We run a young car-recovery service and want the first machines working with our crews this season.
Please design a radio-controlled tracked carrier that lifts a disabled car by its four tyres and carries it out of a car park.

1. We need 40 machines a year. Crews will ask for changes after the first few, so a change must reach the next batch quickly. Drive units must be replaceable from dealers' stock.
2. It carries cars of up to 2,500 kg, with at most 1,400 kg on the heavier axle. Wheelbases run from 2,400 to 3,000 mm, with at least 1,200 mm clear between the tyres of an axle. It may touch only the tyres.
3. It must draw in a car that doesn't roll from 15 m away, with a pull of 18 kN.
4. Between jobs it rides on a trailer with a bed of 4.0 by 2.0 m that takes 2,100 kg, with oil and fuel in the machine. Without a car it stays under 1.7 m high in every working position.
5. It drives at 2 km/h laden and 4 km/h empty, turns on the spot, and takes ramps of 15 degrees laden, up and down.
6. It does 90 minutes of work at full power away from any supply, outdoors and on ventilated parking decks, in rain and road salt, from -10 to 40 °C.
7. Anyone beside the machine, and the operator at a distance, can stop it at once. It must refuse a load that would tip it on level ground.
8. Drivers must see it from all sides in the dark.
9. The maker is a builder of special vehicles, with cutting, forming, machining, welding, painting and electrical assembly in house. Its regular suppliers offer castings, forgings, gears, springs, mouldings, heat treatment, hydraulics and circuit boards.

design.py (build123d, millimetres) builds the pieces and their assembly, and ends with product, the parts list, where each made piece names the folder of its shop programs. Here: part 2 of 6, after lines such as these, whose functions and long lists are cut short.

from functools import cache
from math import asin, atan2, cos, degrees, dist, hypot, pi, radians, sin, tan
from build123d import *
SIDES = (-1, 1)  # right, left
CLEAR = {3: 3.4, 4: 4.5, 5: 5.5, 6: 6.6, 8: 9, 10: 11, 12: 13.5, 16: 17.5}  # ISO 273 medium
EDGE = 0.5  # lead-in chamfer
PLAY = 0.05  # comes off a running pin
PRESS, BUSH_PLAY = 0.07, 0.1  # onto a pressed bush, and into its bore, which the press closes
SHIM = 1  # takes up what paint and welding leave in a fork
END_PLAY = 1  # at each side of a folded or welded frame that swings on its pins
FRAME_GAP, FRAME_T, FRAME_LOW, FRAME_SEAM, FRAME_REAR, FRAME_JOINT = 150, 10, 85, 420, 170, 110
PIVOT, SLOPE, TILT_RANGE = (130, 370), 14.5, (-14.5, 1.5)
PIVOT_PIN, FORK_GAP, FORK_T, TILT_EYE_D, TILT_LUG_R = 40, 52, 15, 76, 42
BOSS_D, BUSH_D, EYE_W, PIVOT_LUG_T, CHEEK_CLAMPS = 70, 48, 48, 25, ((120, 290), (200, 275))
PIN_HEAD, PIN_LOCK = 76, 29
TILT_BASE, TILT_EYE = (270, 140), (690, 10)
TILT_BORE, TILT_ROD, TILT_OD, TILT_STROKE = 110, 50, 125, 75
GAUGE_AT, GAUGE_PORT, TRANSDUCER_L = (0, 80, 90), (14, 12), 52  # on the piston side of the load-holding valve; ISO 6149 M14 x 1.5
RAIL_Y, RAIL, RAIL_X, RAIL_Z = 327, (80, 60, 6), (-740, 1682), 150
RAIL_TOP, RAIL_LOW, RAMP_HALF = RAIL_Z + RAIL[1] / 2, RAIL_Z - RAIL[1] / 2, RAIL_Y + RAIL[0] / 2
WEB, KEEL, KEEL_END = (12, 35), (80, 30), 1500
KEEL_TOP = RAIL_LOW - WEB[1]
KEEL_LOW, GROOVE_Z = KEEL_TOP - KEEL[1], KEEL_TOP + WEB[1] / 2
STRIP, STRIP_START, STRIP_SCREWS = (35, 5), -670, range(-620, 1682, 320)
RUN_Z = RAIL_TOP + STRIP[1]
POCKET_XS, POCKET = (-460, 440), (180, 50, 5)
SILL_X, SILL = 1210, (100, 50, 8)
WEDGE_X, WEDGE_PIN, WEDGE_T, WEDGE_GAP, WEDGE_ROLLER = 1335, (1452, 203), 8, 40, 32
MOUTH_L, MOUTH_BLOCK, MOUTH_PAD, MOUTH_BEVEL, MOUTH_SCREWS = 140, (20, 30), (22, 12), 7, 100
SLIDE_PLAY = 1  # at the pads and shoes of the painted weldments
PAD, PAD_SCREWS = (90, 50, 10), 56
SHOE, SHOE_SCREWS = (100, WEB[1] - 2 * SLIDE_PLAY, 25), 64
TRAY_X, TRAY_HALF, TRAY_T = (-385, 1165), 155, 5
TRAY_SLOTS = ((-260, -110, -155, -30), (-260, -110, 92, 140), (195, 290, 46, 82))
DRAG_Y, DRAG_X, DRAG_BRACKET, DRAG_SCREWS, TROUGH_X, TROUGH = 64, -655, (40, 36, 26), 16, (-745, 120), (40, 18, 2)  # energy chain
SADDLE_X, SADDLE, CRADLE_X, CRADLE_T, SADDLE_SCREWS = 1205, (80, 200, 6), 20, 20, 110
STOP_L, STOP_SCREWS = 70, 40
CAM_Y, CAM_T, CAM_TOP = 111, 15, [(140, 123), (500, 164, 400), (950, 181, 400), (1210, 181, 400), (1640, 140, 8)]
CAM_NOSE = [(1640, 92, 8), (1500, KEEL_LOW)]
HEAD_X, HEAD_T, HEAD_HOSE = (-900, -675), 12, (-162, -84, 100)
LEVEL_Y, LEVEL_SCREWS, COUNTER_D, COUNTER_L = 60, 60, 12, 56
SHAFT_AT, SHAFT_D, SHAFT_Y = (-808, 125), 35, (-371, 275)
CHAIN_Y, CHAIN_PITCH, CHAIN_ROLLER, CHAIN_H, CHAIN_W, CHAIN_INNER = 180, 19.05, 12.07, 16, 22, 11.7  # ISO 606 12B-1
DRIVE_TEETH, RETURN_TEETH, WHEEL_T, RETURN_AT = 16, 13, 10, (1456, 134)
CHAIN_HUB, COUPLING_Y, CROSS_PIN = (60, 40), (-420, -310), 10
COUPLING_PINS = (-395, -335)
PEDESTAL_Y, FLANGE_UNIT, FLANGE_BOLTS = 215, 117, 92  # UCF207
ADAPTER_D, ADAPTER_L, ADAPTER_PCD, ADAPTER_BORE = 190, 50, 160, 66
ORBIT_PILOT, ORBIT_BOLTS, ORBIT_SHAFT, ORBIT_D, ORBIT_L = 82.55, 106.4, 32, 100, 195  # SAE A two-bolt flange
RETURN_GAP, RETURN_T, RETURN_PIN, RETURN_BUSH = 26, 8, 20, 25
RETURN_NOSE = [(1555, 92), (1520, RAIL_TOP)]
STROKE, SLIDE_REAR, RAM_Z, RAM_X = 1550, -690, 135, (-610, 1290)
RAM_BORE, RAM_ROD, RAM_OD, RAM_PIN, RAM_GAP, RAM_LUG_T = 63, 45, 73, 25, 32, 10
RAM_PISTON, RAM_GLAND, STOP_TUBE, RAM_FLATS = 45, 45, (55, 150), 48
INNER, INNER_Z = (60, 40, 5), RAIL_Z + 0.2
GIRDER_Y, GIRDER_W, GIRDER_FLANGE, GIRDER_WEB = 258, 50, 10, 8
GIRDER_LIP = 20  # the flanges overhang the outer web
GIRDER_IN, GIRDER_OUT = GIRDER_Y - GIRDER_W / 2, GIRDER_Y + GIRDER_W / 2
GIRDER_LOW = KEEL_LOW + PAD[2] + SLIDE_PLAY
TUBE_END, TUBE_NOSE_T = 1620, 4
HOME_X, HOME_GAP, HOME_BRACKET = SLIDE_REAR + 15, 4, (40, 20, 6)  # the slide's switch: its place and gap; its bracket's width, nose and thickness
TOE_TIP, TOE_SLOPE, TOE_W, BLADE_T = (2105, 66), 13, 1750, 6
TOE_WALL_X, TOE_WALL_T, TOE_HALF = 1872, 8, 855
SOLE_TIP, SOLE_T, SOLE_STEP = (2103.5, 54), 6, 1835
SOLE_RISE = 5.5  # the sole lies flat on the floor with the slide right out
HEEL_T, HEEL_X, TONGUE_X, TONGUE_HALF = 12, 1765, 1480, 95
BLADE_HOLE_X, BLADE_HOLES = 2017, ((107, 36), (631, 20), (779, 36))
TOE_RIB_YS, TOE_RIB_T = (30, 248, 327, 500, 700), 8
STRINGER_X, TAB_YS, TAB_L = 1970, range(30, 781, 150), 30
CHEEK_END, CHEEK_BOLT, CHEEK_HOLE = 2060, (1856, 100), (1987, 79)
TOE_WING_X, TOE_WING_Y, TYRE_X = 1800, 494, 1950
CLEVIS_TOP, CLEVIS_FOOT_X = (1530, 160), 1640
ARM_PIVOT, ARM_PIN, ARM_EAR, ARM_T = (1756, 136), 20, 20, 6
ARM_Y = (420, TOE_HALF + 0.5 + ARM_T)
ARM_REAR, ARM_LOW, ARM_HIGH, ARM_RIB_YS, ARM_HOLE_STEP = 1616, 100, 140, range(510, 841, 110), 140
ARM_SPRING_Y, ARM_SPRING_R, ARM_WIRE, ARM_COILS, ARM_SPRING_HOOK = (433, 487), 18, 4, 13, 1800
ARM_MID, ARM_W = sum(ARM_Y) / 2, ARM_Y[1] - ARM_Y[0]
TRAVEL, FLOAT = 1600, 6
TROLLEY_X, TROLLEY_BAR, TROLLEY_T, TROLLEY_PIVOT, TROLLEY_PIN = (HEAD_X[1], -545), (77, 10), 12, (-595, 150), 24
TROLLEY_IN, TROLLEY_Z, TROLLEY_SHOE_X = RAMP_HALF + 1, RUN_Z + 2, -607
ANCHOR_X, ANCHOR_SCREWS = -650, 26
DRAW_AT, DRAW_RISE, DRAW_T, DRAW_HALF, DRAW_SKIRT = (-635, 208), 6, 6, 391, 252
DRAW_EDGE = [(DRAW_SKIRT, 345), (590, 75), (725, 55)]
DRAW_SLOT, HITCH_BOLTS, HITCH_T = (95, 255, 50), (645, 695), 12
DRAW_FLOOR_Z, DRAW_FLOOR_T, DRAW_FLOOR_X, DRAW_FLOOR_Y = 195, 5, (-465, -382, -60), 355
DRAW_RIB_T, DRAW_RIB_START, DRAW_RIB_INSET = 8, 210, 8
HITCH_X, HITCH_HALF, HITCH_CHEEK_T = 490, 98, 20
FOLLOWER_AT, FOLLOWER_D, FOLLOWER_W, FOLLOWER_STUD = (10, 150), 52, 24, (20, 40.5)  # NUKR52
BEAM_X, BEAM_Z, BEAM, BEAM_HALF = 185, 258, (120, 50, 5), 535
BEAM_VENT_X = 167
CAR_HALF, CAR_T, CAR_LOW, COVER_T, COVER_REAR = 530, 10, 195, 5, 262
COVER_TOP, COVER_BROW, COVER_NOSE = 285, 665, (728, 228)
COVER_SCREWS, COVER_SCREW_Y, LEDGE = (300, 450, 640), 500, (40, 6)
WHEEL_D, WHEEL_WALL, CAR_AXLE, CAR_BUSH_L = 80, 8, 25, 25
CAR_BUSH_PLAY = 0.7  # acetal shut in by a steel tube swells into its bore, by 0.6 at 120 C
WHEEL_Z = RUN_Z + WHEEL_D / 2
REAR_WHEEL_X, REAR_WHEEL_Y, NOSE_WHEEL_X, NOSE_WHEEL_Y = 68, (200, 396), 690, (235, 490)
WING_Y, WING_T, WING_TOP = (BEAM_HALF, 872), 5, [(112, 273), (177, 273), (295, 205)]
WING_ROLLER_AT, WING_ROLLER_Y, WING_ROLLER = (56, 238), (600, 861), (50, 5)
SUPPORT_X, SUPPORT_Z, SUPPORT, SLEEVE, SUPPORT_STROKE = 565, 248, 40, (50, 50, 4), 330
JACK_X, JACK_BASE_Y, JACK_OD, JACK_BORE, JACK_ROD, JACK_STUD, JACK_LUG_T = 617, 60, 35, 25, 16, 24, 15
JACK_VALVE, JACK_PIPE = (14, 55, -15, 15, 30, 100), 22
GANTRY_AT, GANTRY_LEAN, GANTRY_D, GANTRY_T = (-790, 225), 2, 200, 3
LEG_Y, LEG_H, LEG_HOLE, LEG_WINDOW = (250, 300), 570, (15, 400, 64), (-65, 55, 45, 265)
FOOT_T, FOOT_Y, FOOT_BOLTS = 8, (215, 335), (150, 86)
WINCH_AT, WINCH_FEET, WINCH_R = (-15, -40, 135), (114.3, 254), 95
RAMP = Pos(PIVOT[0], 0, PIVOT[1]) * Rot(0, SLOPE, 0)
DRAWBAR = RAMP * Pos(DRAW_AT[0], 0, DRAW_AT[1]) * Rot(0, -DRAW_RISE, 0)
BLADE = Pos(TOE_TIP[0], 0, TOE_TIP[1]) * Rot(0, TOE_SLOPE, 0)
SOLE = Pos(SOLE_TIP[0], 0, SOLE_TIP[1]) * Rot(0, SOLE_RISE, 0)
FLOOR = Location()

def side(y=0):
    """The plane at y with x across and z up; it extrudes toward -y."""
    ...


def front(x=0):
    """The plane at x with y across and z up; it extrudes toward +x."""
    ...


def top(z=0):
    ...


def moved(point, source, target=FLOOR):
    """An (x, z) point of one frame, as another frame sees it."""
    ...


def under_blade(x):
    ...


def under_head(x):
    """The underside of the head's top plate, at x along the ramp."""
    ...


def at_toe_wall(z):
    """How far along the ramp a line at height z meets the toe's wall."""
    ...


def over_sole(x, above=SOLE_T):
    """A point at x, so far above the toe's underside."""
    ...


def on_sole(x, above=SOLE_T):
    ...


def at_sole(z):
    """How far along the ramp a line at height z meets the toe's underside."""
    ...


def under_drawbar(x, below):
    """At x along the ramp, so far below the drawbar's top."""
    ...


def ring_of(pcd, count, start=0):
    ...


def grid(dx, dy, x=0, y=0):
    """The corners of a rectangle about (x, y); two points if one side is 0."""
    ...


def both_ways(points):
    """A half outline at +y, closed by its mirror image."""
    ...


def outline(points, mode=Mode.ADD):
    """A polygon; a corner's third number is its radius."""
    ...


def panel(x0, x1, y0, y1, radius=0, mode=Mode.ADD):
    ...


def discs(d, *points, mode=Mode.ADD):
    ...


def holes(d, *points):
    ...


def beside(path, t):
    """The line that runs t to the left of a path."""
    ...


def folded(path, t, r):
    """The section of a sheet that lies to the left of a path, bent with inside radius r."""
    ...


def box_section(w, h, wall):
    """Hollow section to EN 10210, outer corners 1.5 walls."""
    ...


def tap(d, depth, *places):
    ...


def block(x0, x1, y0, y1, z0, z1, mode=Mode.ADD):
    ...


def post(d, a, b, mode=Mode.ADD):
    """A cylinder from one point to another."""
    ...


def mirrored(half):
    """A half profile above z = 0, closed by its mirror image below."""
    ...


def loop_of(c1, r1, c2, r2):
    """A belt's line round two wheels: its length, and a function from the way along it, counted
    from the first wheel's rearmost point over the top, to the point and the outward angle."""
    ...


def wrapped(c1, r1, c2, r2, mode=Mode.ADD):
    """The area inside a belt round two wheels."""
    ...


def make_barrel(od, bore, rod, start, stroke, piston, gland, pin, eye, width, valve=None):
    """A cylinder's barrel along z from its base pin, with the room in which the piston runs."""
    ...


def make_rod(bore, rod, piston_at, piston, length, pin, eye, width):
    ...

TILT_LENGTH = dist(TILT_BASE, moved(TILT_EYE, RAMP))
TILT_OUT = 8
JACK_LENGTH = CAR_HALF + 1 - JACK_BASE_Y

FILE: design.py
def make_tilt_transducer():
    """It reads the pressure that carries the ramp, and so the load's moment."""
    with BuildPart() as transducer:
        with BuildSketch():
            RegularPolygon(9.5, 6, major_radius=False)
        extrude(amount=10)
        post(GAUGE_PORT[0], (0, 0, 0), (0, 0, 1 - GAUGE_PORT[1]))
        post(18, (0, 0, 0), (0, 0, TRANSDUCER_L - 14))
        post(14, (0, 0, 0), (0, 0, TRANSDUCER_L))  # keyed M12 plug
    return transducer.part


def make_tilt_rod():
    return make_rod(TILT_BORE, TILT_ROD, 70 + TILT_OUT, 50, TILT_LENGTH, PIVOT_PIN, TILT_EYE_D, EYE_W)


def make_extension_barrel():
    return make_barrel(RAM_OD, RAM_BORE, RAM_ROD, 40, STROKE, RAM_PISTON + STOP_TUBE[1], RAM_GLAND, RAM_PIN, 50, RAM_GAP - 1, (-20, 20, -RAM_OD / 2 - 32, -RAM_BORE / 2 - 1, 60, 150))


def make_extension_rod():
    """The stop tube keeps piston and gland apart at full stroke; two flats let the rod's end into the clevis."""
    length, piston_at, width = RAM_X[1] - RAM_X[0], 55, RAM_GAP - 1
    with BuildPart() as ram:
        add(make_rod(RAM_BORE, RAM_ROD, piston_at, RAM_PISTON, length, RAM_PIN, 50, width))
        with BuildSketch(top(piston_at + RAM_PISTON)):
            Circle(STOP_TUBE[0] / 2)
        extrude(amount=STOP_TUBE[1])
        with BuildSketch(top(length)):
            with Locations(*grid(0, width + RAM_ROD)):
                Rectangle(RAM_ROD, RAM_ROD)
        extrude(amount=-RAM_FLATS, mode=Mode.SUBTRACT)
    return ram.part


def make_support_barrel():
    port = JACK_LENGTH - 60
    with BuildPart() as barrel:
        add(make_barrel(JACK_OD, JACK_BORE, JACK_ROD, 22, SUPPORT_STROKE, 30, 30, 12.2, 28, 20, JACK_VALVE))
        post(8, (JACK_PIPE, 0, JACK_VALVE[5]), (JACK_PIPE, 0, port))  # pipe to the rod's side
        block(10, JACK_PIPE + 6, -8, 8, port - 10, port + 10)
    return barrel.part


def make_support_rod():
    return make_rod(JACK_BORE, JACK_ROD, 37, 30, JACK_LENGTH, 12, 0, 0)


# Outer ramp


def make_rail():
    with BuildPart() as rail:
        with BuildSketch(front(RAIL_X[0])):
            box_section(*RAIL)
        extrude(amount=RAIL_X[1] - RAIL_X[0])
        with BuildSketch(top(RAIL[1] / 2)):
            discs(5, *((x, 0) for x in STRIP_SCREWS))
        extrude(amount=-RAIL[2], mode=Mode.SUBTRACT)
    return rail.part


STOP_X = TROLLEY_SHOE_X + TRAVEL + (SHOE[0] + STOP_L) / 2


def make_rail_web():
    with BuildPart() as web:
        with BuildSketch(front(RAIL_X[0])):
            Rectangle(*WEB)
        extrude(amount=KEEL_END - RAIL_X[0])
        with BuildSketch(side()):
            discs(8, *grid(STOP_SCREWS, 0, STOP_X))
        extrude(amount=WEB[0], both=True, mode=Mode.SUBTRACT)
    return web.part


def make_end_stop():
    """It stands in the rail's groove, where the trolley's shoe ends its travel."""
    with BuildPart() as stop:
        with BuildSketch():
            RectangleRounded(STOP_L, SHOE[1], 3)
            holes(CLEAR[8], *grid(STOP_SCREWS, 0))
        extrude(amount=SHOE[2])
    return stop.part


def make_keel():
    with BuildPart() as keel:
        with BuildSketch(front(RAIL_X[0])):
            Rectangle(*KEEL)
        extrude(amount=KEEL_END - RAIL_X[0])
    return keel.part


def make_rail_strip():
    """Countersunk screws take up no error of pitch: strip and rail are drilled as one, clamped together once the ramp is welded."""
    with BuildPart() as strip:
        with BuildSketch():
            panel(STRIP_START, RAIL_X[1], -STRIP[0] / 2, STRIP[0] / 2)
        extrude(amount=-STRIP[1])
        with Locations(*((x, 0, 0) for x in STRIP_SCREWS)):
            CounterSinkHole(CLEAR[5] / 2, 5.6, counter_sink_angle=90)
    return strip.part


def make_fork_pocket():
    with BuildPart() as pocket:
        with BuildSketch(side()):
            box_section(*POCKET)
        extrude(amount=RAMP_HALF, both=True)
    return pocket.part


def make_ramp_sill():
    with BuildPart() as sill:
        with BuildSketch(side()):
            box_section(*SILL)
        extrude(amount=RAMP_HALF, both=True)
        with BuildSketch(top(SILL[1] / 2)):
            discs(6, *grid(PAD_SCREWS, 2 * GIRDER_Y))
        extrude(amount=-SILL[2], mode=Mode.SUBTRACT)
    return sill.part


def make_hose_tray():
    with BuildPart() as tray:
        with BuildSketch():
            panel(*TRAY_X, -TRAY_HALF, TRAY_HALF)
            for slot in TRAY_SLOTS:
                panel(*slot, mode=Mode.SUBTRACT)
            holes(CLEAR[5], *grid(0, DRAG_SCREWS, DRAG_X + TRAVEL / 2, DRAG_Y))
        extrude(amount=TRAY_T)
    return tray.part


def make_drag_trough():
    width, height, t = TROUGH
    with BuildPart() as trough:
        with BuildSketch(front(TROUGH_X[0])):
            folded([(-width / 2, height), (-width / 2, 0), (width / 2, 0), (width / 2, height)], t, 2)
        extrude(amount=TROUGH_X[1] - TROUGH_X[0])
    return trough.part


def make_drag_bracket():
    length, width, height = DRAG_BRACKET
    with BuildPart() as bracket:
        with BuildSketch(front()):
            panel(-width / 2, width / 2, 0, height, 3)
            panel(4 - width / 2, width / 2 - 4, 8, height - 4, 2, Mode.SUBTRACT)
        extrude(amount=length / 2, both=True)
        for x, y in grid(0, DRAG_SCREWS):
            post(5, (x, y, 0), (x, y, 8), Mode.SUBTRACT)
    return bracket.part


def make_cam_rail():
    """It lifts the carriage by 5.4 degrees over the idlers' end of the tracks, even with the toe on the floor, and sets it down beyond the wedges."""
    step = TRAY_X[1] + 1
    with BuildPart() as cam:
        with BuildSketch(side()):
            outline([(CAM_TOP[0][0], KEEL_LOW + TRAY_T), *CAM_TOP, *CAM_NOSE, (step, KEEL_LOW), (step, KEEL_LOW + TRAY_T)])
        extrude(amount=CAM_T / 2, both=True)
    return cam.part


def make_slide_pad():
    with BuildPart() as pad:
        with BuildSketch():
            RectangleRounded(*PAD[:2], 4)
        extrude(amount=-PAD[2])
        with Locations(*grid(PAD_SCREWS, 0)):
            CounterSinkHole(CLEAR[6] / 2, 7.7, counter_sink_angle=90)  # the heads lie 1 below the running face
    return pad.part


MOUTH_X, MOUTH_PAD_Y, MOUTH_PAD_Z = RAIL_X[1] - MOUTH_L / 2, GIRDER_OUT - GIRDER_LIP + SLIDE_PLAY + MOUTH_PAD[0] / 2, RAIL_TOP - GIRDER_FLANGE - 0.2
MOUTH_BLOCK_Y, MOUTH_BLOCK_Z = RAIL_Y - (RAIL[0] + MOUTH_BLOCK[0]) / 2, MOUTH_PAD_Z - MOUTH_PAD[1] - SHIM
MOUTH_PAD_SECTION = [(-MOUTH_PAD[0] / 2, -MOUTH_PAD[1]), (MOUTH_PAD[0] / 2, -MOUTH_PAD[1]), (MOUTH_PAD[0] / 2, 0), (MOUTH_BEVEL - MOUTH_PAD[0] / 2, 0), (-MOUTH_PAD[0] / 2, -MOUTH_BEVEL)]


def make_mouth_pad():
    """Under the lip of the girder's top flange: it carries the slide, and guides it sideways. Its bevel clears the web's seam.
    It is screwed from below, and is shimmed or changed with the slide in place."""
    with BuildPart() as pad:
        with BuildSketch(front()):
            outline(MOUTH_PAD_SECTION)
        extrude(amount=MOUTH_L / 2, both=True)
        with BuildSketch():
            discs(6, *grid(MOUTH_SCREWS, 0, 0, MOUTH_BLOCK_Y - MOUTH_PAD_Y))
        extrude(amount=-MOUTH_PAD[1], mode=Mode.SUBTRACT)
    return pad.part


def make_mouth_bar(height):
    with BuildPart() as bar:
        with BuildSketch():
            Rectangle(MOUTH_L, MOUTH_BLOCK[0])
            holes(CLEAR[6], *grid(MOUTH_SCREWS, 0))
        extrude(amount=-height)
    return bar.part


def make_mouth_block():
    return make_mouth_bar(MOUTH_BLOCK[1])


def make_mouth_shim():
    return make_mouth_bar(SHIM)


def make_slide_shoe():
    """It runs in the rail's groove and holds the slide's tail down."""
    length, height, t = SHOE
    with BuildPart() as shoe:
        block(-length / 2, length / 2, -height / 2, height / 2, -t, 0)
        with Locations(*grid(SHOE_SCREWS, 0)):
            CounterSinkHole(CLEAR[10] / 2, 11.2, counter_sink_angle=90)
    return shoe.part


def make_shoe_seat():
    """Low enough to pass under the mouth block and its screws when the slide goes in."""
    with BuildPart() as seat:
        with BuildSketch(side()):
            panel(-SHOE[0] / 2 - 5, SHOE[0] / 2 + 5, GIRDER_LOW + GIRDER_FLANGE, RAIL_LOW - SLIDE_PLAY)
            holes(10, *grid(SHOE_SCREWS, 0, 0, GROOVE_Z))
        extrude(amount=GIRDER_LIP / 2, both=True)
    return seat.part


def make_trolley_shoe():
    with BuildPart() as shoe:
        with BuildSketch(side()):
            RectangleRounded(*SHOE[:2], 5)
            holes(8, *grid(SHOE_SCREWS, 0))
        extrude(amount=SHOE[2] / 2, both=True)
    return shoe.part


def make_pivot_lug():
    with BuildPart() as lug:
        with BuildSketch(side()):
            outline([(-120, KEEL_LOW), (-120, 45), (-35, -52, 40), (35, -52, 40), (120, 45), (120, KEEL_LOW)])
            holes(BOSS_D + 0.4, (0, 0))
        extrude(amount=PIVOT_LUG_T / 2, both=True)
    return lug.part


def sleeve_profile(bore, outside, length):
    a, b, end = bore / 2, outside / 2, length / 2
    return mirrored([(a, end - EDGE), (a + EDGE, end), (b - EDGE, end), (b, end - EDGE)])


def make_pivot_boss():
    with BuildPart() as boss:
        with BuildSketch(Plane.XZ):
            outline(sleeve_profile(BUSH_D, BOSS_D, EYE_W))
        revolve()
    return boss.part


def make_pivot_bush():
    with BuildPart() as bush:
        with BuildSketch(Plane.XZ):
            outline(sleeve_profile(PIVOT_PIN + BUSH_PLAY, BUSH_D + PRESS, EYE_W))
        revolve()
    return bush.part


def make_tilt_lug():
    high = KEEL_LOW - TILT_EYE[1]
    with BuildPart() as lug:
        with BuildSketch(side()):
            outline([(-60, high), (-36, -TILT_LUG_R, 34), (30, -TILT_LUG_R, 34), (110, high - 10), (110, high)])
            holes(PIVOT_PIN, (0, 0))
            holes(8, (-PIN_LOCK, 0))
        extrude(amount=FORK_T / 2, both=True)
    return lug.part


def make_ram_lug():
    """It is welded to the top and the rear wall of the fork pocket, and reaches back under the barrel to the cylinder's eye."""
    seat, neck, rear = KEEL_LOW - RAM_Z, -RAM_OD / 2, POCKET_XS[0] - POCKET[0] / 2 - RAM_X[0]
    low, toe = seat - POCKET[1], rear + POCKET[0] - 20
    with BuildPart() as lug:
        with BuildSketch(side()):
            outline([(-55, low, 60), (rear, low), (rear, seat, 1.5 * POCKET[2]), (toe, seat), (toe, seat + 12), (rear + 50, neck, 30), (32, neck, 8), (32, 30, 25), (-30, 30, 25)])
            holes(RAM_PIN, (0, 0))
        extrude(amount=RAM_LUG_T / 2, both=True)
    return lug.part


def make_saddle():
    length, width, t = SADDLE
    with BuildPart() as saddle:
        with BuildSketch(front()):
            folded([(width / 2, KEEL_LOW), (width / 2, RAIL_TOP), (-width / 2, RAIL_TOP), (-width / 2, KEEL_LOW)], t, 20)
        extrude(amount=length / 2, both=True)
        with BuildSketch(top(RAIL_TOP)):
            discs(CLEAR[8], *grid(0, SADDLE_SCREWS, CRADLE_X))
        extrude(amount=-t, mode=Mode.SUBTRACT)
    return saddle.part


def make_cradle():
    half, high = SADDLE[1] / 2 - SADDLE[2] - 0.5, RAIL_TOP - SADDLE[2]
    with BuildPart() as cradle:
        with BuildSketch(front()):
            outline([(-half, KEEL_LOW), (half, KEEL_LOW), (half, high, 21), (-half, high, 21)])
            with Locations((0, high)):
                SlotCenterToCenter(2 * (high - RAM_Z), RAM_OD + 0.4, rotation=90, mode=Mode.SUBTRACT)
        extrude(amount=CRADLE_T / 2, both=True)
        tap(8, 16, *(Pos(x, y, high) for x, y in grid(0, SADDLE_SCREWS)))
    return cradle.part


def make_wedge():
    x, z = WEDGE_PIN
    high = z + WEDGE_ROLLER / 2
    with BuildPart() as wedge:
        with BuildSketch(side()):
            outline([(WEDGE_X, RAIL_TOP), (x + 20, RAIL_TOP), (x + 20, high, 15), (x - 12, high, 20), (WEDGE_X, RUN_Z - 1)])
            holes(12, WEDGE_PIN)
        extrude(amount=WEDGE_T / 2, both=True)
    return wedge.part


def make_wedge_roller():
    with BuildPart() as roller:
        with BuildSketch(Plane.XZ):
            outline(sleeve_profile(12.2, WEDGE_ROLLER, WEDGE_GAP - 1))
        revolve()
    return roller.part


def make_return_cheek():
    x = RETURN_AT[0]
    with BuildPart() as cheek:
        with BuildSketch(side()):
            outline([(SILL_X - 40, KEEL_LOW), (x - 40, KEEL_LOW), *RETURN_NOSE, (x - 25, RAIL_TOP, 12), (x - 35, 105, 12), (SILL_X - 40, 105, 12)])
            holes(RETURN_PIN, RETURN_AT)
        extrude(amount=RETURN_T / 2, both=True)
    return cheek.part


def make_return_nose():
    with BuildPart() as nose:
        with BuildSketch(side()):
            folded(RETURN_NOSE, 6, 0)
        extrude(amount=RETURN_GAP / 2, both=True)
    return nose.part


# Head of the ramp and the carriage drive

COLLAR_Z = 39  # the set screw of a flange bearing
ADAPTER_SCREWS = ring_of(ADAPTER_PCD, 4, 45)
WINCH_BOLTS = grid(*WINCH_FEET, *WINCH_AT[:2])
LEG_BOLTS = [p for s in SIDES for p in grid(*FOOT_BOLTS, 0, s * sum(LEG_Y) / 2)]
LEG_WIRE = (75, sum(LEG_Y) / 2)  # the lamps' wire runs up the left leg, ahead of its windows


def make_head_side():
    with BuildPart() as plate:
        with BuildSketch(side()):
            outline([(HEAD_X[0], KEEL_LOW), (HEAD_X[1], KEEL_LOW), (HEAD_X[1], RUN_Z), under_head(HEAD_X[1] - 15), under_head(HEAD_X[0])])
            holes(ADAPTER_BORE, SHAFT_AT)
            holes(8, *((SHAFT_AT[0] + x, SHAFT_AT[1] + z) for x, z in ADAPTER_SCREWS))
        extrude(amount=HEAD_T / 2, both=True)
    return plate.part


def make_head_top():
    with BuildPart() as plate:
        with BuildSketch():
            RectangleRounded(GANTRY_D + 10, 2 * (RAMP_HALF + HEAD_T), 5)
            holes(CLEAR[10], *WINCH_BOLTS)
            holes(10, *LEG_BOLTS)
            holes(18, LEG_WIRE)
        extrude(amount=-HEAD_T)
    return plate.part

def make_head_back():
    with BuildPart() as plate:
        with BuildSketch(front(HEAD_X[0])):
            panel(-RAMP_HALF, RAMP_HALF, KEEL_LOW, under_head(HEAD_X[0] + FRAME_T)[1])
            panel(*HEAD_HOSE[:2], 0, HEAD_HOSE[2], 12, Mode.SUBTRACT)
            panel(*TRAY_SLOTS[1][2:], 0, HEAD_HOSE[2], 12, Mode.SUBTRACT)
            holes(24, *grid(2 * RAIL_Y, 0, 0, RAIL_Z))  # the key reaches the plugs' screws
            holes(5, *grid(LEVEL_SCREWS, 0, LEVEL_Y, RAIL_Z))
            holes(COUNTER_D, (CHAIN_Y, SHAFT_AT[1]))
        extrude(amount=FRAME_T)
    return plate.part


def make_inclinometer():
    with BuildPart() as sensor:
        with BuildSketch():
            RectangleRounded(LEVEL_SCREWS + 14, 30, 5)
            holes(CLEAR[5], *grid(LEVEL_SCREWS, 0))
        extrude(amount=4)
        block(-22, 22, -20, 20, 0, 22)
        post(14, (0, 0, 12), (0, -34, 12))  # keyed M12 plug
    return sensor.part


def make_proximity_switch(reach):
    """Its face stands so far ahead of its lock nut."""
    with BuildPart() as switch:
        post(COUNTER_D, (0, 0, -reach), (0, 0, COUNTER_L - reach))
        with BuildSketch():
            RegularPolygon(8.5, 6, major_radius=False)
        extrude(amount=4)  # lock nut
    return switch.part


def make_link_counter():
    """It counts the chain's links."""
    return make_proximity_switch(31)


def make_bearing_pedestal():
    x0, x1 = HEAD_X[0] + FRAME_T, SHAFT_AT[0] + 66
    with BuildPart() as plate:
        with BuildSketch(side()):
            outline([(x0, KEEL_LOW + 5), (x1, KEEL_LOW + 5, 12), under_head(x1), under_head(x0)])
            holes(SHAFT_D + 10, SHAFT_AT)
            holes(12, *grid(FLANGE_BOLTS, FLANGE_BOLTS, *SHAFT_AT))
        extrude(amount=HEAD_T / 2, both=True)
    return plate.part


def make_flange_housing():
    with BuildPart() as housing:
        with BuildSketch():
            RectangleRounded(FLANGE_UNIT, FLANGE_UNIT, 12)
            holes(14, *grid(FLANGE_BOLTS, FLANGE_BOLTS))
        extrude(amount=15)
        post(88, (0, 0, 0), (0, 0, 34))
        post(52, (0, 0, 0), (0, 0, 34), Mode.SUBTRACT)
    return housing.part


def make_flange_insert():
    with BuildPart() as insert:
        post(51.9, (0, 0, 0), (0, 0, 44))
        post(SHAFT_D, (0, 0, 0), (0, 0, 44), Mode.SUBTRACT)
        post(6, (0, 0, COLLAR_Z), (26, 0, COLLAR_Z), Mode.SUBTRACT)
    return insert.part


def make_set_screw(d, length):
    with BuildPart() as screw:
        with BuildSketch(Plane.XZ):
            outline([(0, 0), (d / 2, 0), (d / 2, 1 - length), (d / 2 - 1, -length), (0, -length)])
        revolve()
        with BuildSketch():
            RegularPolygon(d / 4, 6, major_radius=False)
        extrude(amount=-d / 2, mode=Mode.SUBTRACT)
    return screw.part


def make_cross_shaft():
    with BuildPart() as shaft:
        post(SHAFT_D, (0, SHAFT_Y[0], 0), (0, SHAFT_Y[1], 0))
        with BuildSketch():
            discs(CROSS_PIN, *((0, y) for y in (COUPLING_PINS[1], *(s * HUB_PIN_Y for s in SIDES))))
        extrude(amount=SHAFT_D, both=True, mode=Mode.SUBTRACT)
    return shaft.part


HUB_PIN_Y = CHAIN_Y - CHAIN_HUB[1] / 2 - WHEEL_T / 2


def pitch_radius(teeth):
    return CHAIN_PITCH / 2 / sin(pi / teeth)


def chain_teeth(teeth):
    """Teeth for a 12B chain: a seat for each roller, with flanks that open outward."""
    r, seat = pitch_radius(teeth), CHAIN_ROLLER / 2 + 0.1
    Circle(r + 5)
    with PolarLocations(r, teeth):
        wrapped((10, 0), seat + 5, (0, 0), seat, Mode.SUBTRACT)


def make_drive_wheel():
    with BuildPart() as wheel:
        with BuildSketch():
            chain_teeth(DRIVE_TEETH)
            holes(50.4, (0, 0))
        extrude(amount=WHEEL_T / 2, both=True)
    return wheel.part


def make_drive_hub():
    r, low, high = CHAIN_HUB[0] / 2, -WHEEL_T / 2 - CHAIN_HUB[1], WHEEL_T / 2 + 5
    bore = SHAFT_D / 2 + PLAY / 2
    with BuildPart() as hub:
        with BuildSketch(Plane.XZ):
            outline([(bore + EDGE, low), (r - 1, low), (r, low + 1), (r, -WHEEL_T / 2), (25, -WHEEL_T / 2), (25, high - 1), (24, high), (bore + EDGE, high), (bore, high - EDGE), (bore, low + EDGE)])
        revolve()
        post(CROSS_PIN, (0, -r, HUB_PIN_Y - CHAIN_Y), (0, r, HUB_PIN_Y - CHAIN_Y), Mode.SUBTRACT)
    return hub.part


def make_return_wheel():
    with BuildPart() as wheel:
        with BuildSketch():
            chain_teeth(RETURN_TEETH)
            holes(RETURN_BUSH, (0, 0))
        extrude(amount=WHEEL_T / 2, both=True)
    return wheel.part


def make_return_bush():
    with BuildPart() as bush:
        with BuildSketch(Plane.XZ):
            outline(sleeve_profile(RETURN_PIN + BUSH_PLAY, RETURN_BUSH + PRESS, RETURN_GAP - 0.5))
        revolve()
    return bush.part


def make_coupling():
    r, length, step = CHAIN_HUB[0] / 2, COUPLING_Y[1] - COUPLING_Y[0], SHAFT_Y[0] - COUPLING_Y[0] - 1
    small, large = ORBIT_SHAFT / 2, SHAFT_D / 2 + PLAY / 2
    with BuildPart() as coupling:
        with BuildSketch(Plane.XZ):
            outline([(small + EDGE, 0), (r - 1, 0), (r, 1), (r, length - 1), (r - 1, length), (large + EDGE, length), (large, length - EDGE), (large, step), (small, step), (small, EDGE)])
        revolve()
        for y in COUPLING_PINS:
            post(CROSS_PIN, (0, -r, y - COUPLING_Y[0]), (0, r, y - COUPLING_Y[0]), Mode.SUBTRACT)
    return coupling.part


def make_motor_adapter():
    r, bore, pilot = ADAPTER_D / 2, ADAPTER_BORE / 2, ORBIT_PILOT / 2
    with BuildPart() as adapter:
        with BuildSketch(Plane.XZ):
            outline([(bore, 0), (r - 1, 0), (r, 1), (r, ADAPTER_L - 4), (r - 4, ADAPTER_L), (pilot + EDGE, ADAPTER_L), (pilot, ADAPTER_L - EDGE), (pilot, ADAPTER_L - 8), (bore, ADAPTER_L - 8)])
        revolve()
        with BuildSketch():
            discs(CLEAR[8], *ADAPTER_SCREWS)
        extrude(amount=ADAPTER_L, mode=Mode.SUBTRACT)
        tap(12, 26, *(Pos(x, y, ADAPTER_L) for x, y in grid(ORBIT_BOLTS, 0)))
    return adapter.part


def make_orbital_motor():
    with BuildPart() as motor:
        with BuildSketch():
            for s in SIDES:
                wrapped((0, 0), 47, (s * ORBIT_BOLTS / 2, 0), 14)
            holes(CLEAR[12], *grid(ORBIT_BOLTS, 0))
        extrude(amount=16)
        post(ORBIT_PILOT - PLAY, (0, 0, -6), (0, 0, 0))
        post(72, (0, 0, 16), (0, 0, 62))
        with BuildSketch(top(62)):
            RectangleRounded(ORBIT_D, ORBIT_D, 42)
        extrude(amount=ORBIT_L - 62)
        block(-60, -30, -28, 28, 62, 120)  # ports
        post(ORBIT_SHAFT + PLAY, (0, 0, -6), (0, 0, 60), Mode.SUBTRACT)
    return motor.part


ORBIT_FACE = RAMP_HALF + HEAD_T + ADAPTER_L


def make_orbital_shaft():
    with BuildPart() as shaft:
        post(ORBIT_SHAFT - PLAY, (0, 0, -56), (0, 0, 59.9))
        post(CROSS_PIN, (0, -20, -COUPLING_PINS[0] - ORBIT_FACE), (0, 20, -COUPLING_PINS[0] - ORBIT_FACE), Mode.SUBTRACT)
    return shaft.part


def make_chain():
    """Side plates as bands, with the rollers of the straight runs and round the wheels"""
    r1, r2 = pitch_radius(DRIVE_TEETH), pitch_radius(RETURN_TEETH)
    length, at = loop_of(SHAFT_AT, r1, RETURN_AT, r2)
    links = round(length / CHAIN_PITCH)
    rollers = [p[:2] for p in (at(k * length / links) for k in range(links)) if dist(p[:2], SHAFT_AT) > r1 + 12 and dist(p[:2], RETURN_AT) > r2 + 12]
    rollers += [(c[0] + x, c[1] + z) for c, r, n, way in ((SHAFT_AT, r1, DRIVE_TEETH, -1), (RETURN_AT, r2, RETURN_TEETH, 1)) for x, z in ring_of(2 * r, n) if x * way > 0.1]
    with BuildPart() as chain:
        with BuildSketch(side(CHAIN_W / 2), side(-CHAIN_INNER / 2)):
            wrapped(SHAFT_AT, r1 + CHAIN_H / 2, RETURN_AT, r2 + CHAIN_H / 2)
            wrapped(SHAFT_AT, r1 - CHAIN_H / 2, RETURN_AT, r2 - CHAIN_H / 2, Mode.SUBTRACT)
        extrude(amount=(CHAIN_W - CHAIN_INNER) / 2)
        with Locations(*(Pos(x, 0, z) * Rot(90, 0, 0) for x, z in rollers)):
            Cylinder(CHAIN_ROLLER / 2, CHAIN_INNER + 2)
    return chain.part


# Slide and toe


def make_slide_tube():
    with BuildPart() as tube:
        with BuildSketch(front(SLIDE_REAR)):
            box_section(*INNER)
        extrude(amount=TUBE_END - SLIDE_REAR)
    return tube.part


def make_tube_nose():
    """A channel that carries the slide tube on to the toe's wall, above the sloping sole."""
    half, low, high = INNER[0] / 2, INNER_Z - INNER[1] / 2, INNER_Z + INNER[1] / 2
    end = at_toe_wall(high)
    with BuildPart() as nose:
        with BuildSketch(front(TUBE_END)):
            folded([(half, low), (half, high), (-half, high), (-half, low)], TUBE_NOSE_T, 4)
        extrude(amount=end - TUBE_END)
        with BuildSketch(side()):
            outline([(TUBE_END, low), (end, low + (end - TUBE_END) * tan(radians(SLOPE - SOLE_RISE))), (end, high), (TUBE_END, high)])
        extrude(amount=half, both=True, mode=Mode.INTERSECT)
    return nose.part


def make_tube_cap():
    with BuildPart() as cap:
        with BuildSketch(front()):
            RectangleRounded(INNER[0] - 2 * INNER[2] - 0.4, INNER[1] - 2 * INNER[2] - 0.4, 3)
            holes(10, (0, 0))
        extrude(amount=15)
    return cap.part


def make_tube_plug():
    """It steadies the slide tube's tail in the rail's bore, clear of the seam and the corners."""
    with BuildPart() as plug:
        with BuildSketch(front()):
            RectangleRounded(*(size - 2 * RAIL[2] - 3 * SLIDE_PLAY for size in RAIL[:2]), 7)
            holes(CLEAR[10], (0, 0))
        extrude(amount=-SHOE[2])
    return plug.part


SOLE_REAR = moved((at_sole(GIRDER_LOW), GIRDER_LOW), RAMP, SOLE)[0]
GIRDER_END = moved((SOLE_REAR, SOLE_T), SOLE, RAMP)


def make_girder_web():
    low, high = GIRDER_LOW + GIRDER_FLANGE, RAIL_TOP - GIRDER_FLANGE
    with BuildPart() as web:
        with BuildSketch(side()):
            outline([(SLIDE_REAR, low), (GIRDER_END[0], low), GIRDER_END, moved(over_sole(TOE_WALL_X), FLOOR, RAMP), (at_toe_wall(high), high), (SLIDE_REAR, high)])
        extrude(amount=GIRDER_WEB / 2, both=True)
    return web.part


def make_girder_top():
    with BuildPart() as flange:
        with BuildSketch(front(SLIDE_REAR)):
            Rectangle(GIRDER_W, GIRDER_FLANGE)
        extrude(amount=at_toe_wall(RAIL_TOP) - SLIDE_REAR)
    return flange.part


def make_girder_bottom():
    with BuildPart() as flange:
        with BuildSketch(front(SLIDE_REAR)):
            Rectangle(GIRDER_W, GIRDER_FLANGE)
        extrude(amount=GIRDER_END[0] - SLIDE_REAR)
    return flange.part


HOME_Z = KEEL_LOW - HOME_BRACKET[2]
HOME_REACH = GIRDER_LOW - HOME_GAP - HOME_Z


def make_switch_bracket():
    """Welded under the left keel; it holds the slide's switch under the girder's tail."""
    width, nose, t = HOME_BRACKET
    with BuildPart() as bracket:
        with BuildSketch():
            panel(-width / 2, width / 2, -nose, RAIL_Y - GIRDER_Y, 4)
            holes(COUNTER_D, (0, 0))
        extrude(amount=t)
    return bracket.part


def make_slide_switch():
    """The girder's bottom flange covers it only while the slide is in."""
    return make_proximity_switch(HOME_REACH)


def make_toe_sole():
    """Two strips run back from it as the girders' bottom flanges."""
    step, heel, notch, webs = on_sole(SOLE_STEP), on_sole(TOE_WALL_X, HEEL_T), on_sole(TOE_WALL_X + 1), GIRDER_OUT - GIRDER_LIP
    inner, outer = RAIL_Y - INNER[0] / 2 - 0.5, RAIL_Y + INNER[0] / 2 + 0.5
    with BuildPart() as sole:
        with BuildSketch():
            outline(both_ways([(0, TOE_W / 2), (heel, TOE_HALF), (step, TOE_HALF), (step, outer), (notch, outer), (notch, inner), (step, inner),
                               (step, webs), (SOLE_REAR, webs), (SOLE_REAR, GIRDER_IN), (heel, GIRDER_IN)]))
        extrude(amount=SOLE_T)
    return sole.part


def make_toe_heel():
    """It spreads the extension cylinder's thrust to both girders; its tongue lies between the cam rails."""
    wall_x, shoulder, rear = (on_sole(x, HEEL_T) for x in (TOE_WALL_X, HEEL_X, TONGUE_X))
    with BuildPart() as heel:
        with BuildSketch():
            outline(both_ways([(wall_x, GIRDER_IN), (shoulder, GIRDER_IN), (shoulder, TONGUE_HALF, 10), (rear, TONGUE_HALF, 10)]))
        extrude(amount=HEEL_T)
    return heel.part


def make_toe_wall():
    half = TOE_HALF - TOE_RIB_T
    with BuildPart() as wall:
        with BuildSketch(front()):
            panel(-half, half, over_sole(TOE_WALL_X)[1], under_blade(TOE_WALL_X + TOE_WALL_T)[1])
        extrude(amount=TOE_WALL_T)
    return wall.part


def on_blade(x):
    return (x - TOE_TIP[0]) / cos(radians(TOE_SLOPE))


TABS = [s * y for s in SIDES for y in TAB_YS]


def stringer_foot(x):
    """Where the sole's top lies under the blade."""
    x0, z0 = moved((0, SOLE_T), SOLE, BLADE)
    return x, z0 + (x - x0) * tan(radians(TOE_SLOPE - SOLE_RISE))


def make_toe_stringer():
    """Its tabs are plug-welded in the blade's slots, which closes the toe."""
    half = TOE_HALF - TOE_RIB_T
    with BuildPart() as stringer:
        with BuildSketch(front()):
            panel(-half, half, stringer_foot(on_blade(STRINGER_X) + TOE_RIB_T / 2)[1], -BLADE_T)
            for y in TABS:
                panel(y - TAB_L / 2, y + TAB_L / 2, -BLADE_T, -1)
        extrude(amount=TOE_RIB_T / 2, both=True)
    return stringer.part


def make_toe_blade():
    with BuildPart() as blade:
        with BuildSketch():
            outline(both_ways([(0, TOE_W / 2), (on_blade(TOE_WALL_X), TOE_HALF)]))
            for y, d in BLADE_HOLES:
                holes(d, *grid(0, 2 * y, on_blade(BLADE_HOLE_X)))
            with Locations(*((on_blade(STRINGER_X), y) for y in TABS)):
                Rectangle(TOE_RIB_T + 1, TAB_L + 1, mode=Mode.SUBTRACT)
        extrude(amount=-BLADE_T)
    return blade.part


def make_toe_wing():
    half = (TOE_HALF - TOE_WING_Y) / 2
    with BuildPart() as wing:
        with BuildSketch():
            panel(on_blade(TOE_WING_X), on_blade(TOE_WALL_X), -half, half)
        extrude(amount=-BLADE_T)
    return wing.part


def make_toe_rib():
    x, end = TOE_WALL_X + TOE_WALL_T, on_blade(STRINGER_X) - TOE_RIB_T / 2
    with BuildPart() as rib:
        with BuildSketch(side()):
            outline([over_sole(x), moved(stringer_foot(end), BLADE), moved((end, -BLADE_T), BLADE), under_blade(x)])
        extrude(amount=TOE_RIB_T / 2, both=True)
    return rib.part


ARM_STOP, ARM_STOP_BAR = (ARM_PIVOT[0] - ARM_EAR - 5, 101), (10, 15)


def toe_ear(end):
    """The outline of a plate under the toe's wing that carries the arm's pin and its stop bar."""
    x, z = ARM_PIVOT
    outline([over_sole(end), under_blade(end), under_blade(TOE_WING_X - 5), (x, z), (x - ARM_EAR, z), (ARM_STOP[0] - 7, 112), (ARM_STOP[0] - 7, 92), over_sole(SOLE_STEP)])
    discs(2 * ARM_EAR, ARM_PIVOT)
    holes(ARM_PIN + 0.3, ARM_PIVOT)


def make_toe_cheek():
    with BuildPart() as cheek:
        with BuildSketch(side()):
            toe_ear(CHEEK_END)
            holes(10, CHEEK_BOLT)
            holes(6, CHEEK_HOLE)
        extrude(amount=TOE_RIB_T / 2, both=True)
    return cheek.part


def make_toe_ear():
    with BuildPart() as ear:
        with BuildSketch(side()):
            toe_ear(TOE_WALL_X)
            holes(ARM_WIRE + 0.2, (ARM_SPRING_HOOK, ARM_PIVOT[1] - ARM_SPRING_R))
        extrude(amount=TOE_RIB_T / 2, both=True)
    return ear.part


def make_arm_stop():
    with BuildPart() as bar:
        with BuildSketch(side()):
            Rectangle(*ARM_STOP_BAR)
        extrude(amount=(TOE_HALF - TOE_WING_Y) / 2 - TOE_RIB_T, both=True)
    return bar.part


RAM_EYE = moved((RAM_X[1], RAM_Z), RAMP)
CLEVIS_SLOPE = [CLEVIS_TOP, over_sole(CLEVIS_FOOT_X, HEEL_T)]


def make_clevis_lug():
    x, z = RAM_EYE
    with BuildPart() as lug:
        with BuildSketch(side()):
            outline([(x - 42, z - 12, 22), over_sole(TONGUE_X + 5, HEEL_T), *CLEVIS_SLOPE[::-1], (x - 15, z + 38, 22)])
            holes(RAM_PIN, RAM_EYE)
        extrude(amount=RAM_LUG_T / 2, both=True)
    return lug.part


CLEVIS = Pos(CLEVIS_FOOT_X, 0, CLEVIS_SLOPE[1][1]) * Rot(0, degrees(atan2(CLEVIS_TOP[1] - CLEVIS_SLOPE[1][1], CLEVIS_FOOT_X - CLEVIS_TOP[0])), 0)


def make_clevis_shield():
    with BuildPart() as shield:
        with BuildSketch():
            outline(both_ways([(0, TONGUE_HALF), (-dist(*CLEVIS_SLOPE), 45)]))
        extrude(amount=6)
    return shield.part


def make_arm_frame():
    x, z = ARM_PIVOT
    half = ARM_W / 2
    with BuildPart() as frame:
        with BuildSketch(top(ARM_LOW)):
            folded([(x + ARM_EAR, half), (ARM_REAR, half), (ARM_REAR, -half), (x + ARM_EAR, -half)], ARM_T, 8)
        extrude(amount=z + ARM_EAR - ARM_LOW)
        with BuildSketch(side()):
            outline([(ARM_REAR, ARM_LOW), (x - 60, ARM_LOW), (x + ARM_EAR, z - ARM_EAR + 4, 16), (x + ARM_EAR, z + ARM_EAR, 18), (x - 35, z + ARM_EAR), (x - 85, ARM_HIGH), (ARM_REAR, ARM_HIGH)])
            holes(ARM_PIN + 0.3, ARM_PIVOT)
            holes(14, (x - 45, z))
        extrude(amount=half, both=True, mode=Mode.INTERSECT)
        with BuildSketch(front(ARM_REAR)):
            discs(16, *((k * ARM_HOLE_STEP, (ARM_LOW + ARM_HIGH) / 2) for k in (-1, 0, 1)))
        extrude(amount=ARM_T, mode=Mode.SUBTRACT)
    return frame.part


def make_arm_floor():
    half = ARM_W / 2 - ARM_T
    with BuildPart() as floor:
        with BuildSketch():
            outline(both_ways([(ARM_REAR + 88, half), (ARM_REAR + ARM_T, half, 8)]))
            with Locations(*((ARM_REAR + 52, y - ARM_MID - ARM_RIB_YS.step / 2) for y in ARM_RIB_YS[1:])):
                SlotOverall(80, 40, rotation=90, mode=Mode.SUBTRACT)
        extrude(amount=4)
    return floor.part


def make_arm_rib():
    """Its heel bears under the toe's wing and so carries the tyre; at 90 degrees it meets the stop bar."""
    x, z = ARM_PIVOT
    heel, rear = TOE_WING_X + 24, ARM_REAR + ARM_T
    with BuildPart() as rib:
        with BuildSketch(side()):
            outline([(rear, ARM_LOW + 4), (ARM_REAR + 88, ARM_LOW + 4), (x - 20, z - ARM_EAR), (heel, z - ARM_EAR), under_blade(heel), under_blade(TOE_WING_X - 5), (x + 8, z + ARM_EAR, 10), (x - 15, z + ARM_EAR, 10), (x - 70, z - 14), (rear, ARM_HIGH)])
            holes(ARM_PIN + 0.3, ARM_PIVOT)
        extrude(amount=FRAME_T / 2, both=True)
    return rib.part


def make_axle(d, length, thread):
    """Bright bar, tapped at both ends."""
    with BuildPart() as axle:
        post(d, (0, 0, -length / 2), (0, 0, length / 2))
        tap(thread, 2 * thread, Pos(0, 0, length / 2), Rot(180, 0, 0) * Pos(0, 0, length / 2))
    return axle.part


def make_arm_pin():
    return make_axle(ARM_PIN, ARM_W + 2 * END_PLAY, 10)


def make_spring_sleeve():
    """Inside the spring's coils; it also keeps the arm from moving outward."""
    with BuildPart() as sleeve:
        with BuildSketch(Plane.XZ):
            outline(sleeve_profile(ARM_PIN + 0.3, 28, TOE_WING_Y - ARM_Y[0] - ARM_T - 0.5 - END_PLAY))
        revolve()
    return sleeve.part


def make_arm_spring(hand):
    """About the arm's pin: one leg lies on the arm's floor, the other hooks into the toe's ear."""
    (y0, y1), r, wire = ARM_SPRING_Y, ARM_SPRING_R, ARM_WIRE
    hook, rest = ARM_SPRING_HOOK - ARM_PIVOT[0], ARM_LOW + 4 + wire / 2 - ARM_PIVOT[1]
    with BuildPart() as spring:
        with BuildSketch():
            step = (y1 - y0) / ARM_COILS
            crests = [(r + wire / 2 - k % 2 * 1.5, hand * (y0 + k * step / 2)) for k in range(2 * ARM_COILS + 1)]
            outline([(r - wire / 2, hand * (y0 - 3)), (r + 1, hand * (y0 - 3)), *crests, (r + 1, hand * (y1 + 3)), (r - wire / 2, hand * (y1 + 3))])
        revolve(axis=Axis.Y)
        post(wire - 0.6, (-3, hand * y0, -r), (-85, hand * y0, rest - 0.3))
        post(wire - 0.6, (3, hand * y1, -r), (hook + 4, hand * y1, -r))
        post(wire - 1, (hook, hand * y1, -r), (hook, hand * (y1 + 16), -r))
    return spring.part


# Trolley and drawbar


def make_trolley_bar():
    with BuildPart() as bar:
        with BuildSketch():
            panel(TROLLEY_X[0], TROLLEY_X[0] + TROLLEY_BAR[0], -TROLLEY_IN - TROLLEY_T, TROLLEY_IN + TROLLEY_T)
            holes(CLEAR[8], *(p for s in SIDES for p in grid(0, ANCHOR_SCREWS + 8, ANCHOR_X, s * CHAIN_Y)))
            holes(CLEAR[5], *grid(0, DRAG_SCREWS, DRAG_X, DRAG_Y))
        extrude(amount=TROLLEY_BAR[1])
    return bar.part


def make_trolley_end():
    x0, x1 = TROLLEY_X
    with BuildPart() as plate:
        with BuildSketch(side()):
            outline([(x0, KEEL_TOP, 8), (x1, KEEL_TOP, 8), (x1, TROLLEY_Z - 20), (x1 - 30, TROLLEY_Z), (x0, TROLLEY_Z)])
            holes(12, TROLLEY_PIVOT)
            holes(CLEAR[8], *grid(SHOE_SCREWS, 0, TROLLEY_SHOE_X, GROOVE_Z))
        extrude(amount=TROLLEY_T / 2, both=True)
    return plate.part


def make_chain_anchor():
    """Screwed under the trolley's bar. Each end of the chain hangs on a yoke that two screws draw in, which sets its tension;
    the yokes are drawn home, over a closed chain"""
    chain = SHAFT_AT[1] + pitch_radius(DRIVE_TEETH) + CHAIN_H / 2 - TROLLEY_Z
    with BuildPart() as anchor:
        block(-18, 18, -25, 25, -22, 0)
        block(-18, 18, -CHAIN_W / 2 - 0.05, CHAIN_W / 2 + 0.05, -22, chain + 0.1, Mode.SUBTRACT)
        for x, y in grid(0, ANCHOR_SCREWS + 8):
            post(8, (x, y, 0), (x, y, -18), Mode.SUBTRACT)
            post(10, (-24, 1.1 * y, -14), (-18, 1.1 * y, -14))
            post(10, (18, 1.1 * y, -14), (24, 1.1 * y, -14))
    return anchor.part


DRAW_BUSH_L, DRAW_BUSH_H = DRAW_HALF - TROLLEY_IN - TROLLEY_T + END_PLAY, 18


def make_drawbar_bush():
    r, bore = TROLLEY_PIN / 2 - 0.1, 6.25
    with BuildPart() as bush:
        with BuildSketch(Plane.XZ):
            outline([(bore, 0), (r - EDGE, 0), (r, EDGE), (r, DRAW_BUSH_L), (17.5, DRAW_BUSH_L), (17.5, DRAW_BUSH_H - 1), (16.5, DRAW_BUSH_H), (bore, DRAW_BUSH_H)])
        revolve()
    return bush.part


def make_drawbar():
    """The top of a welded box, with two ribs and a floor: the rated car bends it by 5.6 kN m at the followers, 70 MPa."""
    with BuildPart() as plate:
        with BuildSketch(front()):
            folded([(DRAW_HALF, -122), (DRAW_HALF, 0), (-DRAW_HALF, 0), (-DRAW_HALF, -122)], DRAW_T, 8)
        extrude(amount=DRAW_SKIRT)
        with BuildSketch(side()):
            outline([(0, 0), (DRAW_SKIRT, 0), (DRAW_SKIRT, -85, 8), (125, -122), (0, -115, 12)])
            holes(TROLLEY_PIN, moved(TROLLEY_PIVOT, RAMP, DRAWBAR))
        extrude(amount=DRAW_HALF, both=True, mode=Mode.INTERSECT)
        with BuildSketch():
            outline(both_ways(DRAW_EDGE))
            holes(CLEAR[12], *((x, 0) for x in HITCH_BOLTS))
        extrude(amount=-DRAW_T)
        with BuildSketch():
            panel(*DRAW_SLOT[:2], -DRAW_SLOT[2] / 2, DRAW_SLOT[2] / 2, 4)
        extrude(amount=-DRAW_T, mode=Mode.SUBTRACT)
    return plate.part


DRAW_TURN = atan2(DRAW_EDGE[0][1] - DRAW_EDGE[1][1], DRAW_EDGE[1][0] - DRAW_EDGE[0][0])


def make_drawbar_rib():
    """Along the drawbar's slanted edge, from its skirt to the hitch cheek, and down to the floor."""
    half = DRAW_RIB_T / 2
    start, end = (DRAW_RIB_START - DRAW_SKIRT) / cos(DRAW_TURN), (DRAW_EDGE[0][1] - DRAW_RIB_INSET - HITCH_HALF - half * cos(DRAW_TURN)) / sin(DRAW_TURN)
    low = lambda u: DRAW_T - (DRAW_AT[1] - DRAW_FLOOR_Z) / cos(radians(DRAW_RISE)) - (DRAW_SKIRT + u * cos(DRAW_TURN) - half * sin(DRAW_TURN)) * tan(radians(DRAW_RISE))
    with BuildPart() as rib:
        with BuildSketch(side()):
            outline([(start, 0), (end, 0), (end, low(end)), (start, low(start))])
        extrude(amount=half, both=True)
    return rib.part


def make_drawbar_floor():
    (rear, skirt, neck), wide, narrow = DRAW_FLOOR_X, DRAW_HALF - DRAW_T, HITCH_HALF - HITCH_CHEEK_T
    with BuildPart() as floor:
        with BuildSketch():
            outline(both_ways([(rear, wide), (skirt, wide), (skirt, DRAW_FLOOR_Y), (neck, HITCH_HALF), (neck, narrow), (BEAM_X + BEAM[0] / 2, narrow)]))
        extrude(amount=-DRAW_FLOOR_T)
    return floor.part


def make_hitch_cheek():
    """It carries the drawbar's box on under the carriage's beam; the cam follower sits in its lobe."""
    (x, z), below, neck, low = FOLLOWER_AT, DRAW_T + HITCH_T, DRAW_FLOOR_X[2], DRAW_FLOOR_Z - DRAW_FLOOR_T
    rear, x0, x1, seat = moved((HITCH_X, -below), DRAWBAR, RAMP)[0], BEAM_X - BEAM[0] / 2, BEAM_X + BEAM[0] / 2, BEAM_Z - BEAM[1] / 2
    with BuildPart() as cheek:
        with BuildSketch(side()):
            outline([(rear, DRAW_FLOOR_Z), (neck, DRAW_FLOOR_Z), (neck, low), (x - 20, z - 20, 18), (x + 20, z - 20, 18), (2 * x - neck, low, 30),
                     (x1, low), (x1, seat), (x0, seat), under_drawbar(x0, below), under_drawbar(rear, below)])
            holes(FOLLOWER_STUD[0], FOLLOWER_AT)
        extrude(amount=HITCH_CHEEK_T / 2, both=True)
    return cheek.part


def make_follower_stud():
    (d, length), w = FOLLOWER_STUD, FOLLOWER_W
    with BuildPart() as stud:
        with BuildSketch(Plane.XZ):
            outline([(0, -length), (d / 2 - 1, -length), (d / 2, 1 - length), (d / 2, 0), (18, 0), (18, 0.9), (15, 0.9), (15, w + 1.1), (18, w + 1.1), (18, w + 2), (0, w + 2)])
        revolve()
        with BuildSketch(top(w + 2)):
            RegularPolygon(5, 6, major_radius=False)
        extrude(amount=-8, mode=Mode.SUBTRACT)
    return stud.part


def make_hitch_plate():
    end = (BEAM_X - BEAM[0] / 2 - DRAW_AT[0] - (DRAW_T + HITCH_T) * sin(radians(DRAW_RISE))) / cos(radians(DRAW_RISE))
    with BuildPart() as plate:
        with BuildSketch():
            outline(both_ways([(end, 170), (end - 55, 170, 10), (HITCH_BOLTS[0], HITCH_HALF, 20), (HITCH_X, HITCH_HALF)]))
            holes(12, *((x, 0) for x in HITCH_BOLTS))
        extrude(amount=-HITCH_T)
    return plate.part


# Carriage

COVER_PATH = [COVER_NOSE, (COVER_BROW, COVER_TOP), (COVER_REAR, COVER_TOP)]
WING_PATH = WING_TOP[::-1]


def make_carriage_beam():
    with BuildPart() as beam:
        with BuildSketch(side()):
            box_section(*BEAM)
        extrude(amount=BEAM_HALF, both=True)
        with BuildSketch(top(BEAM[1] / 2)):
            discs(8, (BEAM_VENT_X - BEAM_X, 0))  # it is waxed inside through this hole
        extrude(amount=-BEAM[2], mode=Mode.SUBTRACT)
    return beam.part


def make_carriage_side():
    nose, brow, rear = beside(COVER_PATH, COVER_T)
    x, seat, bore = BEAM_X + BEAM[0] / 2, BEAM_Z - BEAM[1] / 2, SLEEVE[0] / 2 - SLEEVE[2]
    with BuildPart() as plate:
        with BuildSketch(side()):
            outline([(x, seat), (x - BEAM[0], seat), (x - BEAM[0], seat - 15), (BEAM_X, CAR_LOW), (nose[0] - 15, CAR_LOW), nose, (*brow, 6), (x, rear[1])])
            panel(SUPPORT_X - bore, SUPPORT_X + bore, SUPPORT_Z - bore, SUPPORT_Z + bore, 2, Mode.SUBTRACT)
            holes(JACK_OD + 1, (JACK_X, SUPPORT_Z))
            holes(CLEAR[12], (NOSE_WHEEL_X, WHEEL_Z))
        extrude(amount=CAR_T / 2, both=True)
    return plate.part


def make_cover_ledge():
    with BuildPart() as ledge:
        with BuildSketch():
            panel(COVER_REAR, COVER_BROW - 10, -LEDGE[0] / 2, LEDGE[0] / 2)
            holes(6, *((x, 0) for x in COVER_SCREWS))
        extrude(amount=-LEDGE[1])
    return ledge.part


def make_carriage_cover():
    chamfer_plane = Plane((COVER_BROW, 0, COVER_TOP), (COVER_NOSE[0] - COVER_BROW, 0, COVER_NOSE[1] - COVER_TOP), (COVER_TOP - COVER_NOSE[1], 0, COVER_NOSE[0] - COVER_BROW))
    with BuildPart() as cover:
        with BuildSketch(side()):
            folded(COVER_PATH, COVER_T, 6)
        extrude(amount=CAR_HALF, both=True)
        with BuildSketch(chamfer_plane):
            for s in SIDES:
                panel(22, 100, s * (NOSE_WHEEL_Y[0] - 2), s * (NOSE_WHEEL_Y[1] + 2), 3)
        extrude(amount=-COVER_T, mode=Mode.SUBTRACT)
        with BuildSketch(top(COVER_TOP)):
            discs(CLEAR[6], *((x, s * COVER_SCREW_Y) for x in COVER_SCREWS for s in SIDES))
        extrude(amount=-COVER_T, mode=Mode.SUBTRACT)
    return cover.part


def make_support_sleeve():
    with BuildPart() as sleeve:
        with BuildSketch(side()):
            box_section(*SLEEVE)
        extrude(amount=CAR_HALF - CAR_T, both=True)
    return sleeve.part

def make_nose_ear():
    """The support's cylinder is lowered into its slot."""
    x, seat, high = SUPPORT_X + SLEEVE[0] / 2, SUPPORT_Z - SLEEVE[1] / 2, COVER_TOP - COVER_T - 2
    x0, x1, floor = JACK_X - JACK_OD / 2 - 1.5, JACK_X + JACK_PIPE + 9, SUPPORT_Z - JACK_OD / 2 - 1.5
    with BuildPart() as ear:
        with BuildSketch(side()):
            outline([(x, seat), (x - SLEEVE[0], seat), (x - SLEEVE[0], seat - 10), (SUPPORT_X, CAR_LOW), (COVER_NOSE[0] - 18, CAR_LOW), (COVER_NOSE[0] - 6, WHEEL_Z), (COVER_BROW - 4, high),
                     (x1, high), (x1, floor, 12), (x0, floor, 12), (x0, high), (x, high)])
            holes(CLEAR[12], (NOSE_WHEEL_X, WHEEL_Z))
        extrude(amount=CAR_T / 2, both=True)
    return ear.part


def make_nose_bar():
    with BuildPart() as bar:
        with BuildSketch(side()):
            folded([(COVER_NOSE[0] - 17, CAR_LOW + 2), (COVER_NOSE[0] - 7, WHEEL_Z - 3)], 5, 0)
        extrude(amount=NOSE_WHEEL_Y[0] - SHIM - CAR_T, both=True)
    return bar.part


def make_rear_ear():
    x = BEAM_X - BEAM[0] / 2
    with BuildPart() as ear:
        with BuildSketch(side()):
            outline([(x, BEAM_Z + 20), (REAR_WHEEL_X - 24, WHEEL_Z + 28, 18), (REAR_WHEEL_X - 24, WHEEL_Z - 24, 18), (x, WHEEL_Z - 24, 10)])
            holes(CLEAR[12], (REAR_WHEEL_X, WHEEL_Z))
        extrude(amount=CAR_T / 2, both=True)
    return ear.part


def make_jack_lug():
    with BuildPart() as lug:
        with BuildSketch():
            panel(SUPPORT_X + SLEEVE[0] / 2, JACK_X + 22, -JACK_BASE_Y - 18, JACK_BASE_Y + 18)
            holes(12, *grid(0, 2 * JACK_BASE_Y, JACK_X))
        extrude(amount=-JACK_LUG_T)
    return lug.part


def make_roller_tube(d, wall, length):
    """A tube with a seat for a bush in each end."""
    r, end, seat = d / 2, length / 2, d / 2 - wall + 0.5
    with BuildPart() as tube:
        with BuildSketch(Plane.XZ):
            outline(mirrored([(r - wall, end - CAR_BUSH_L), (seat, end - CAR_BUSH_L), (seat, end - EDGE), (seat + EDGE, end), (r - 1, end), (r, end - 1)]))
        revolve()
    return tube.part


def make_roller_bush(d, wall):
    with BuildPart() as bush:
        with BuildSketch(Plane.XZ):
            outline(sleeve_profile(CAR_AXLE + CAR_BUSH_PLAY, d - 2 * wall + 1.08, CAR_BUSH_L))
        revolve()
    return bush.part


REAR_HALF, NOSE_HALF, WING_HALF = ((ys[1] - ys[0]) / 2 for ys in (REAR_WHEEL_Y, NOSE_WHEEL_Y, WING_ROLLER_Y))
NOSE_AXLE_L, END_FLOAT = CAR_HALF - CAR_T - SHIM - NOSE_WHEEL_Y[0], 0.5


def make_rear_roller():
    return make_roller_tube(WHEEL_D, WHEEL_WALL, 2 * (REAR_HALF - END_FLOAT))


def make_nose_roller():
    return make_roller_tube(WHEEL_D, WHEEL_WALL, 2 * (NOSE_HALF - END_FLOAT))


def make_wing_roller():
    return make_roller_tube(*WING_ROLLER, 2 * (WING_HALF - END_FLOAT))


def make_wheel_bush():
    return make_roller_bush(WHEEL_D, WHEEL_WALL)


def make_wing_bush():
    return make_roller_bush(*WING_ROLLER)


def make_rear_axle():
    return make_axle(CAR_AXLE, 2 * REAR_HALF, 12)


def make_nose_axle():
    return make_axle(CAR_AXLE, NOSE_AXLE_L, 12)


def make_wing_axle():
    return make_axle(CAR_AXLE, 2 * WING_HALF, 16)


def make_nose_spacer():
    with BuildPart() as spacer:
        with BuildSketch(Plane.XZ):
            outline(sleeve_profile(CAR_AXLE + 0.2, 35, NOSE_AXLE_L - 2 * NOSE_HALF - END_FLOAT))
        revolve()
    return spacer.part
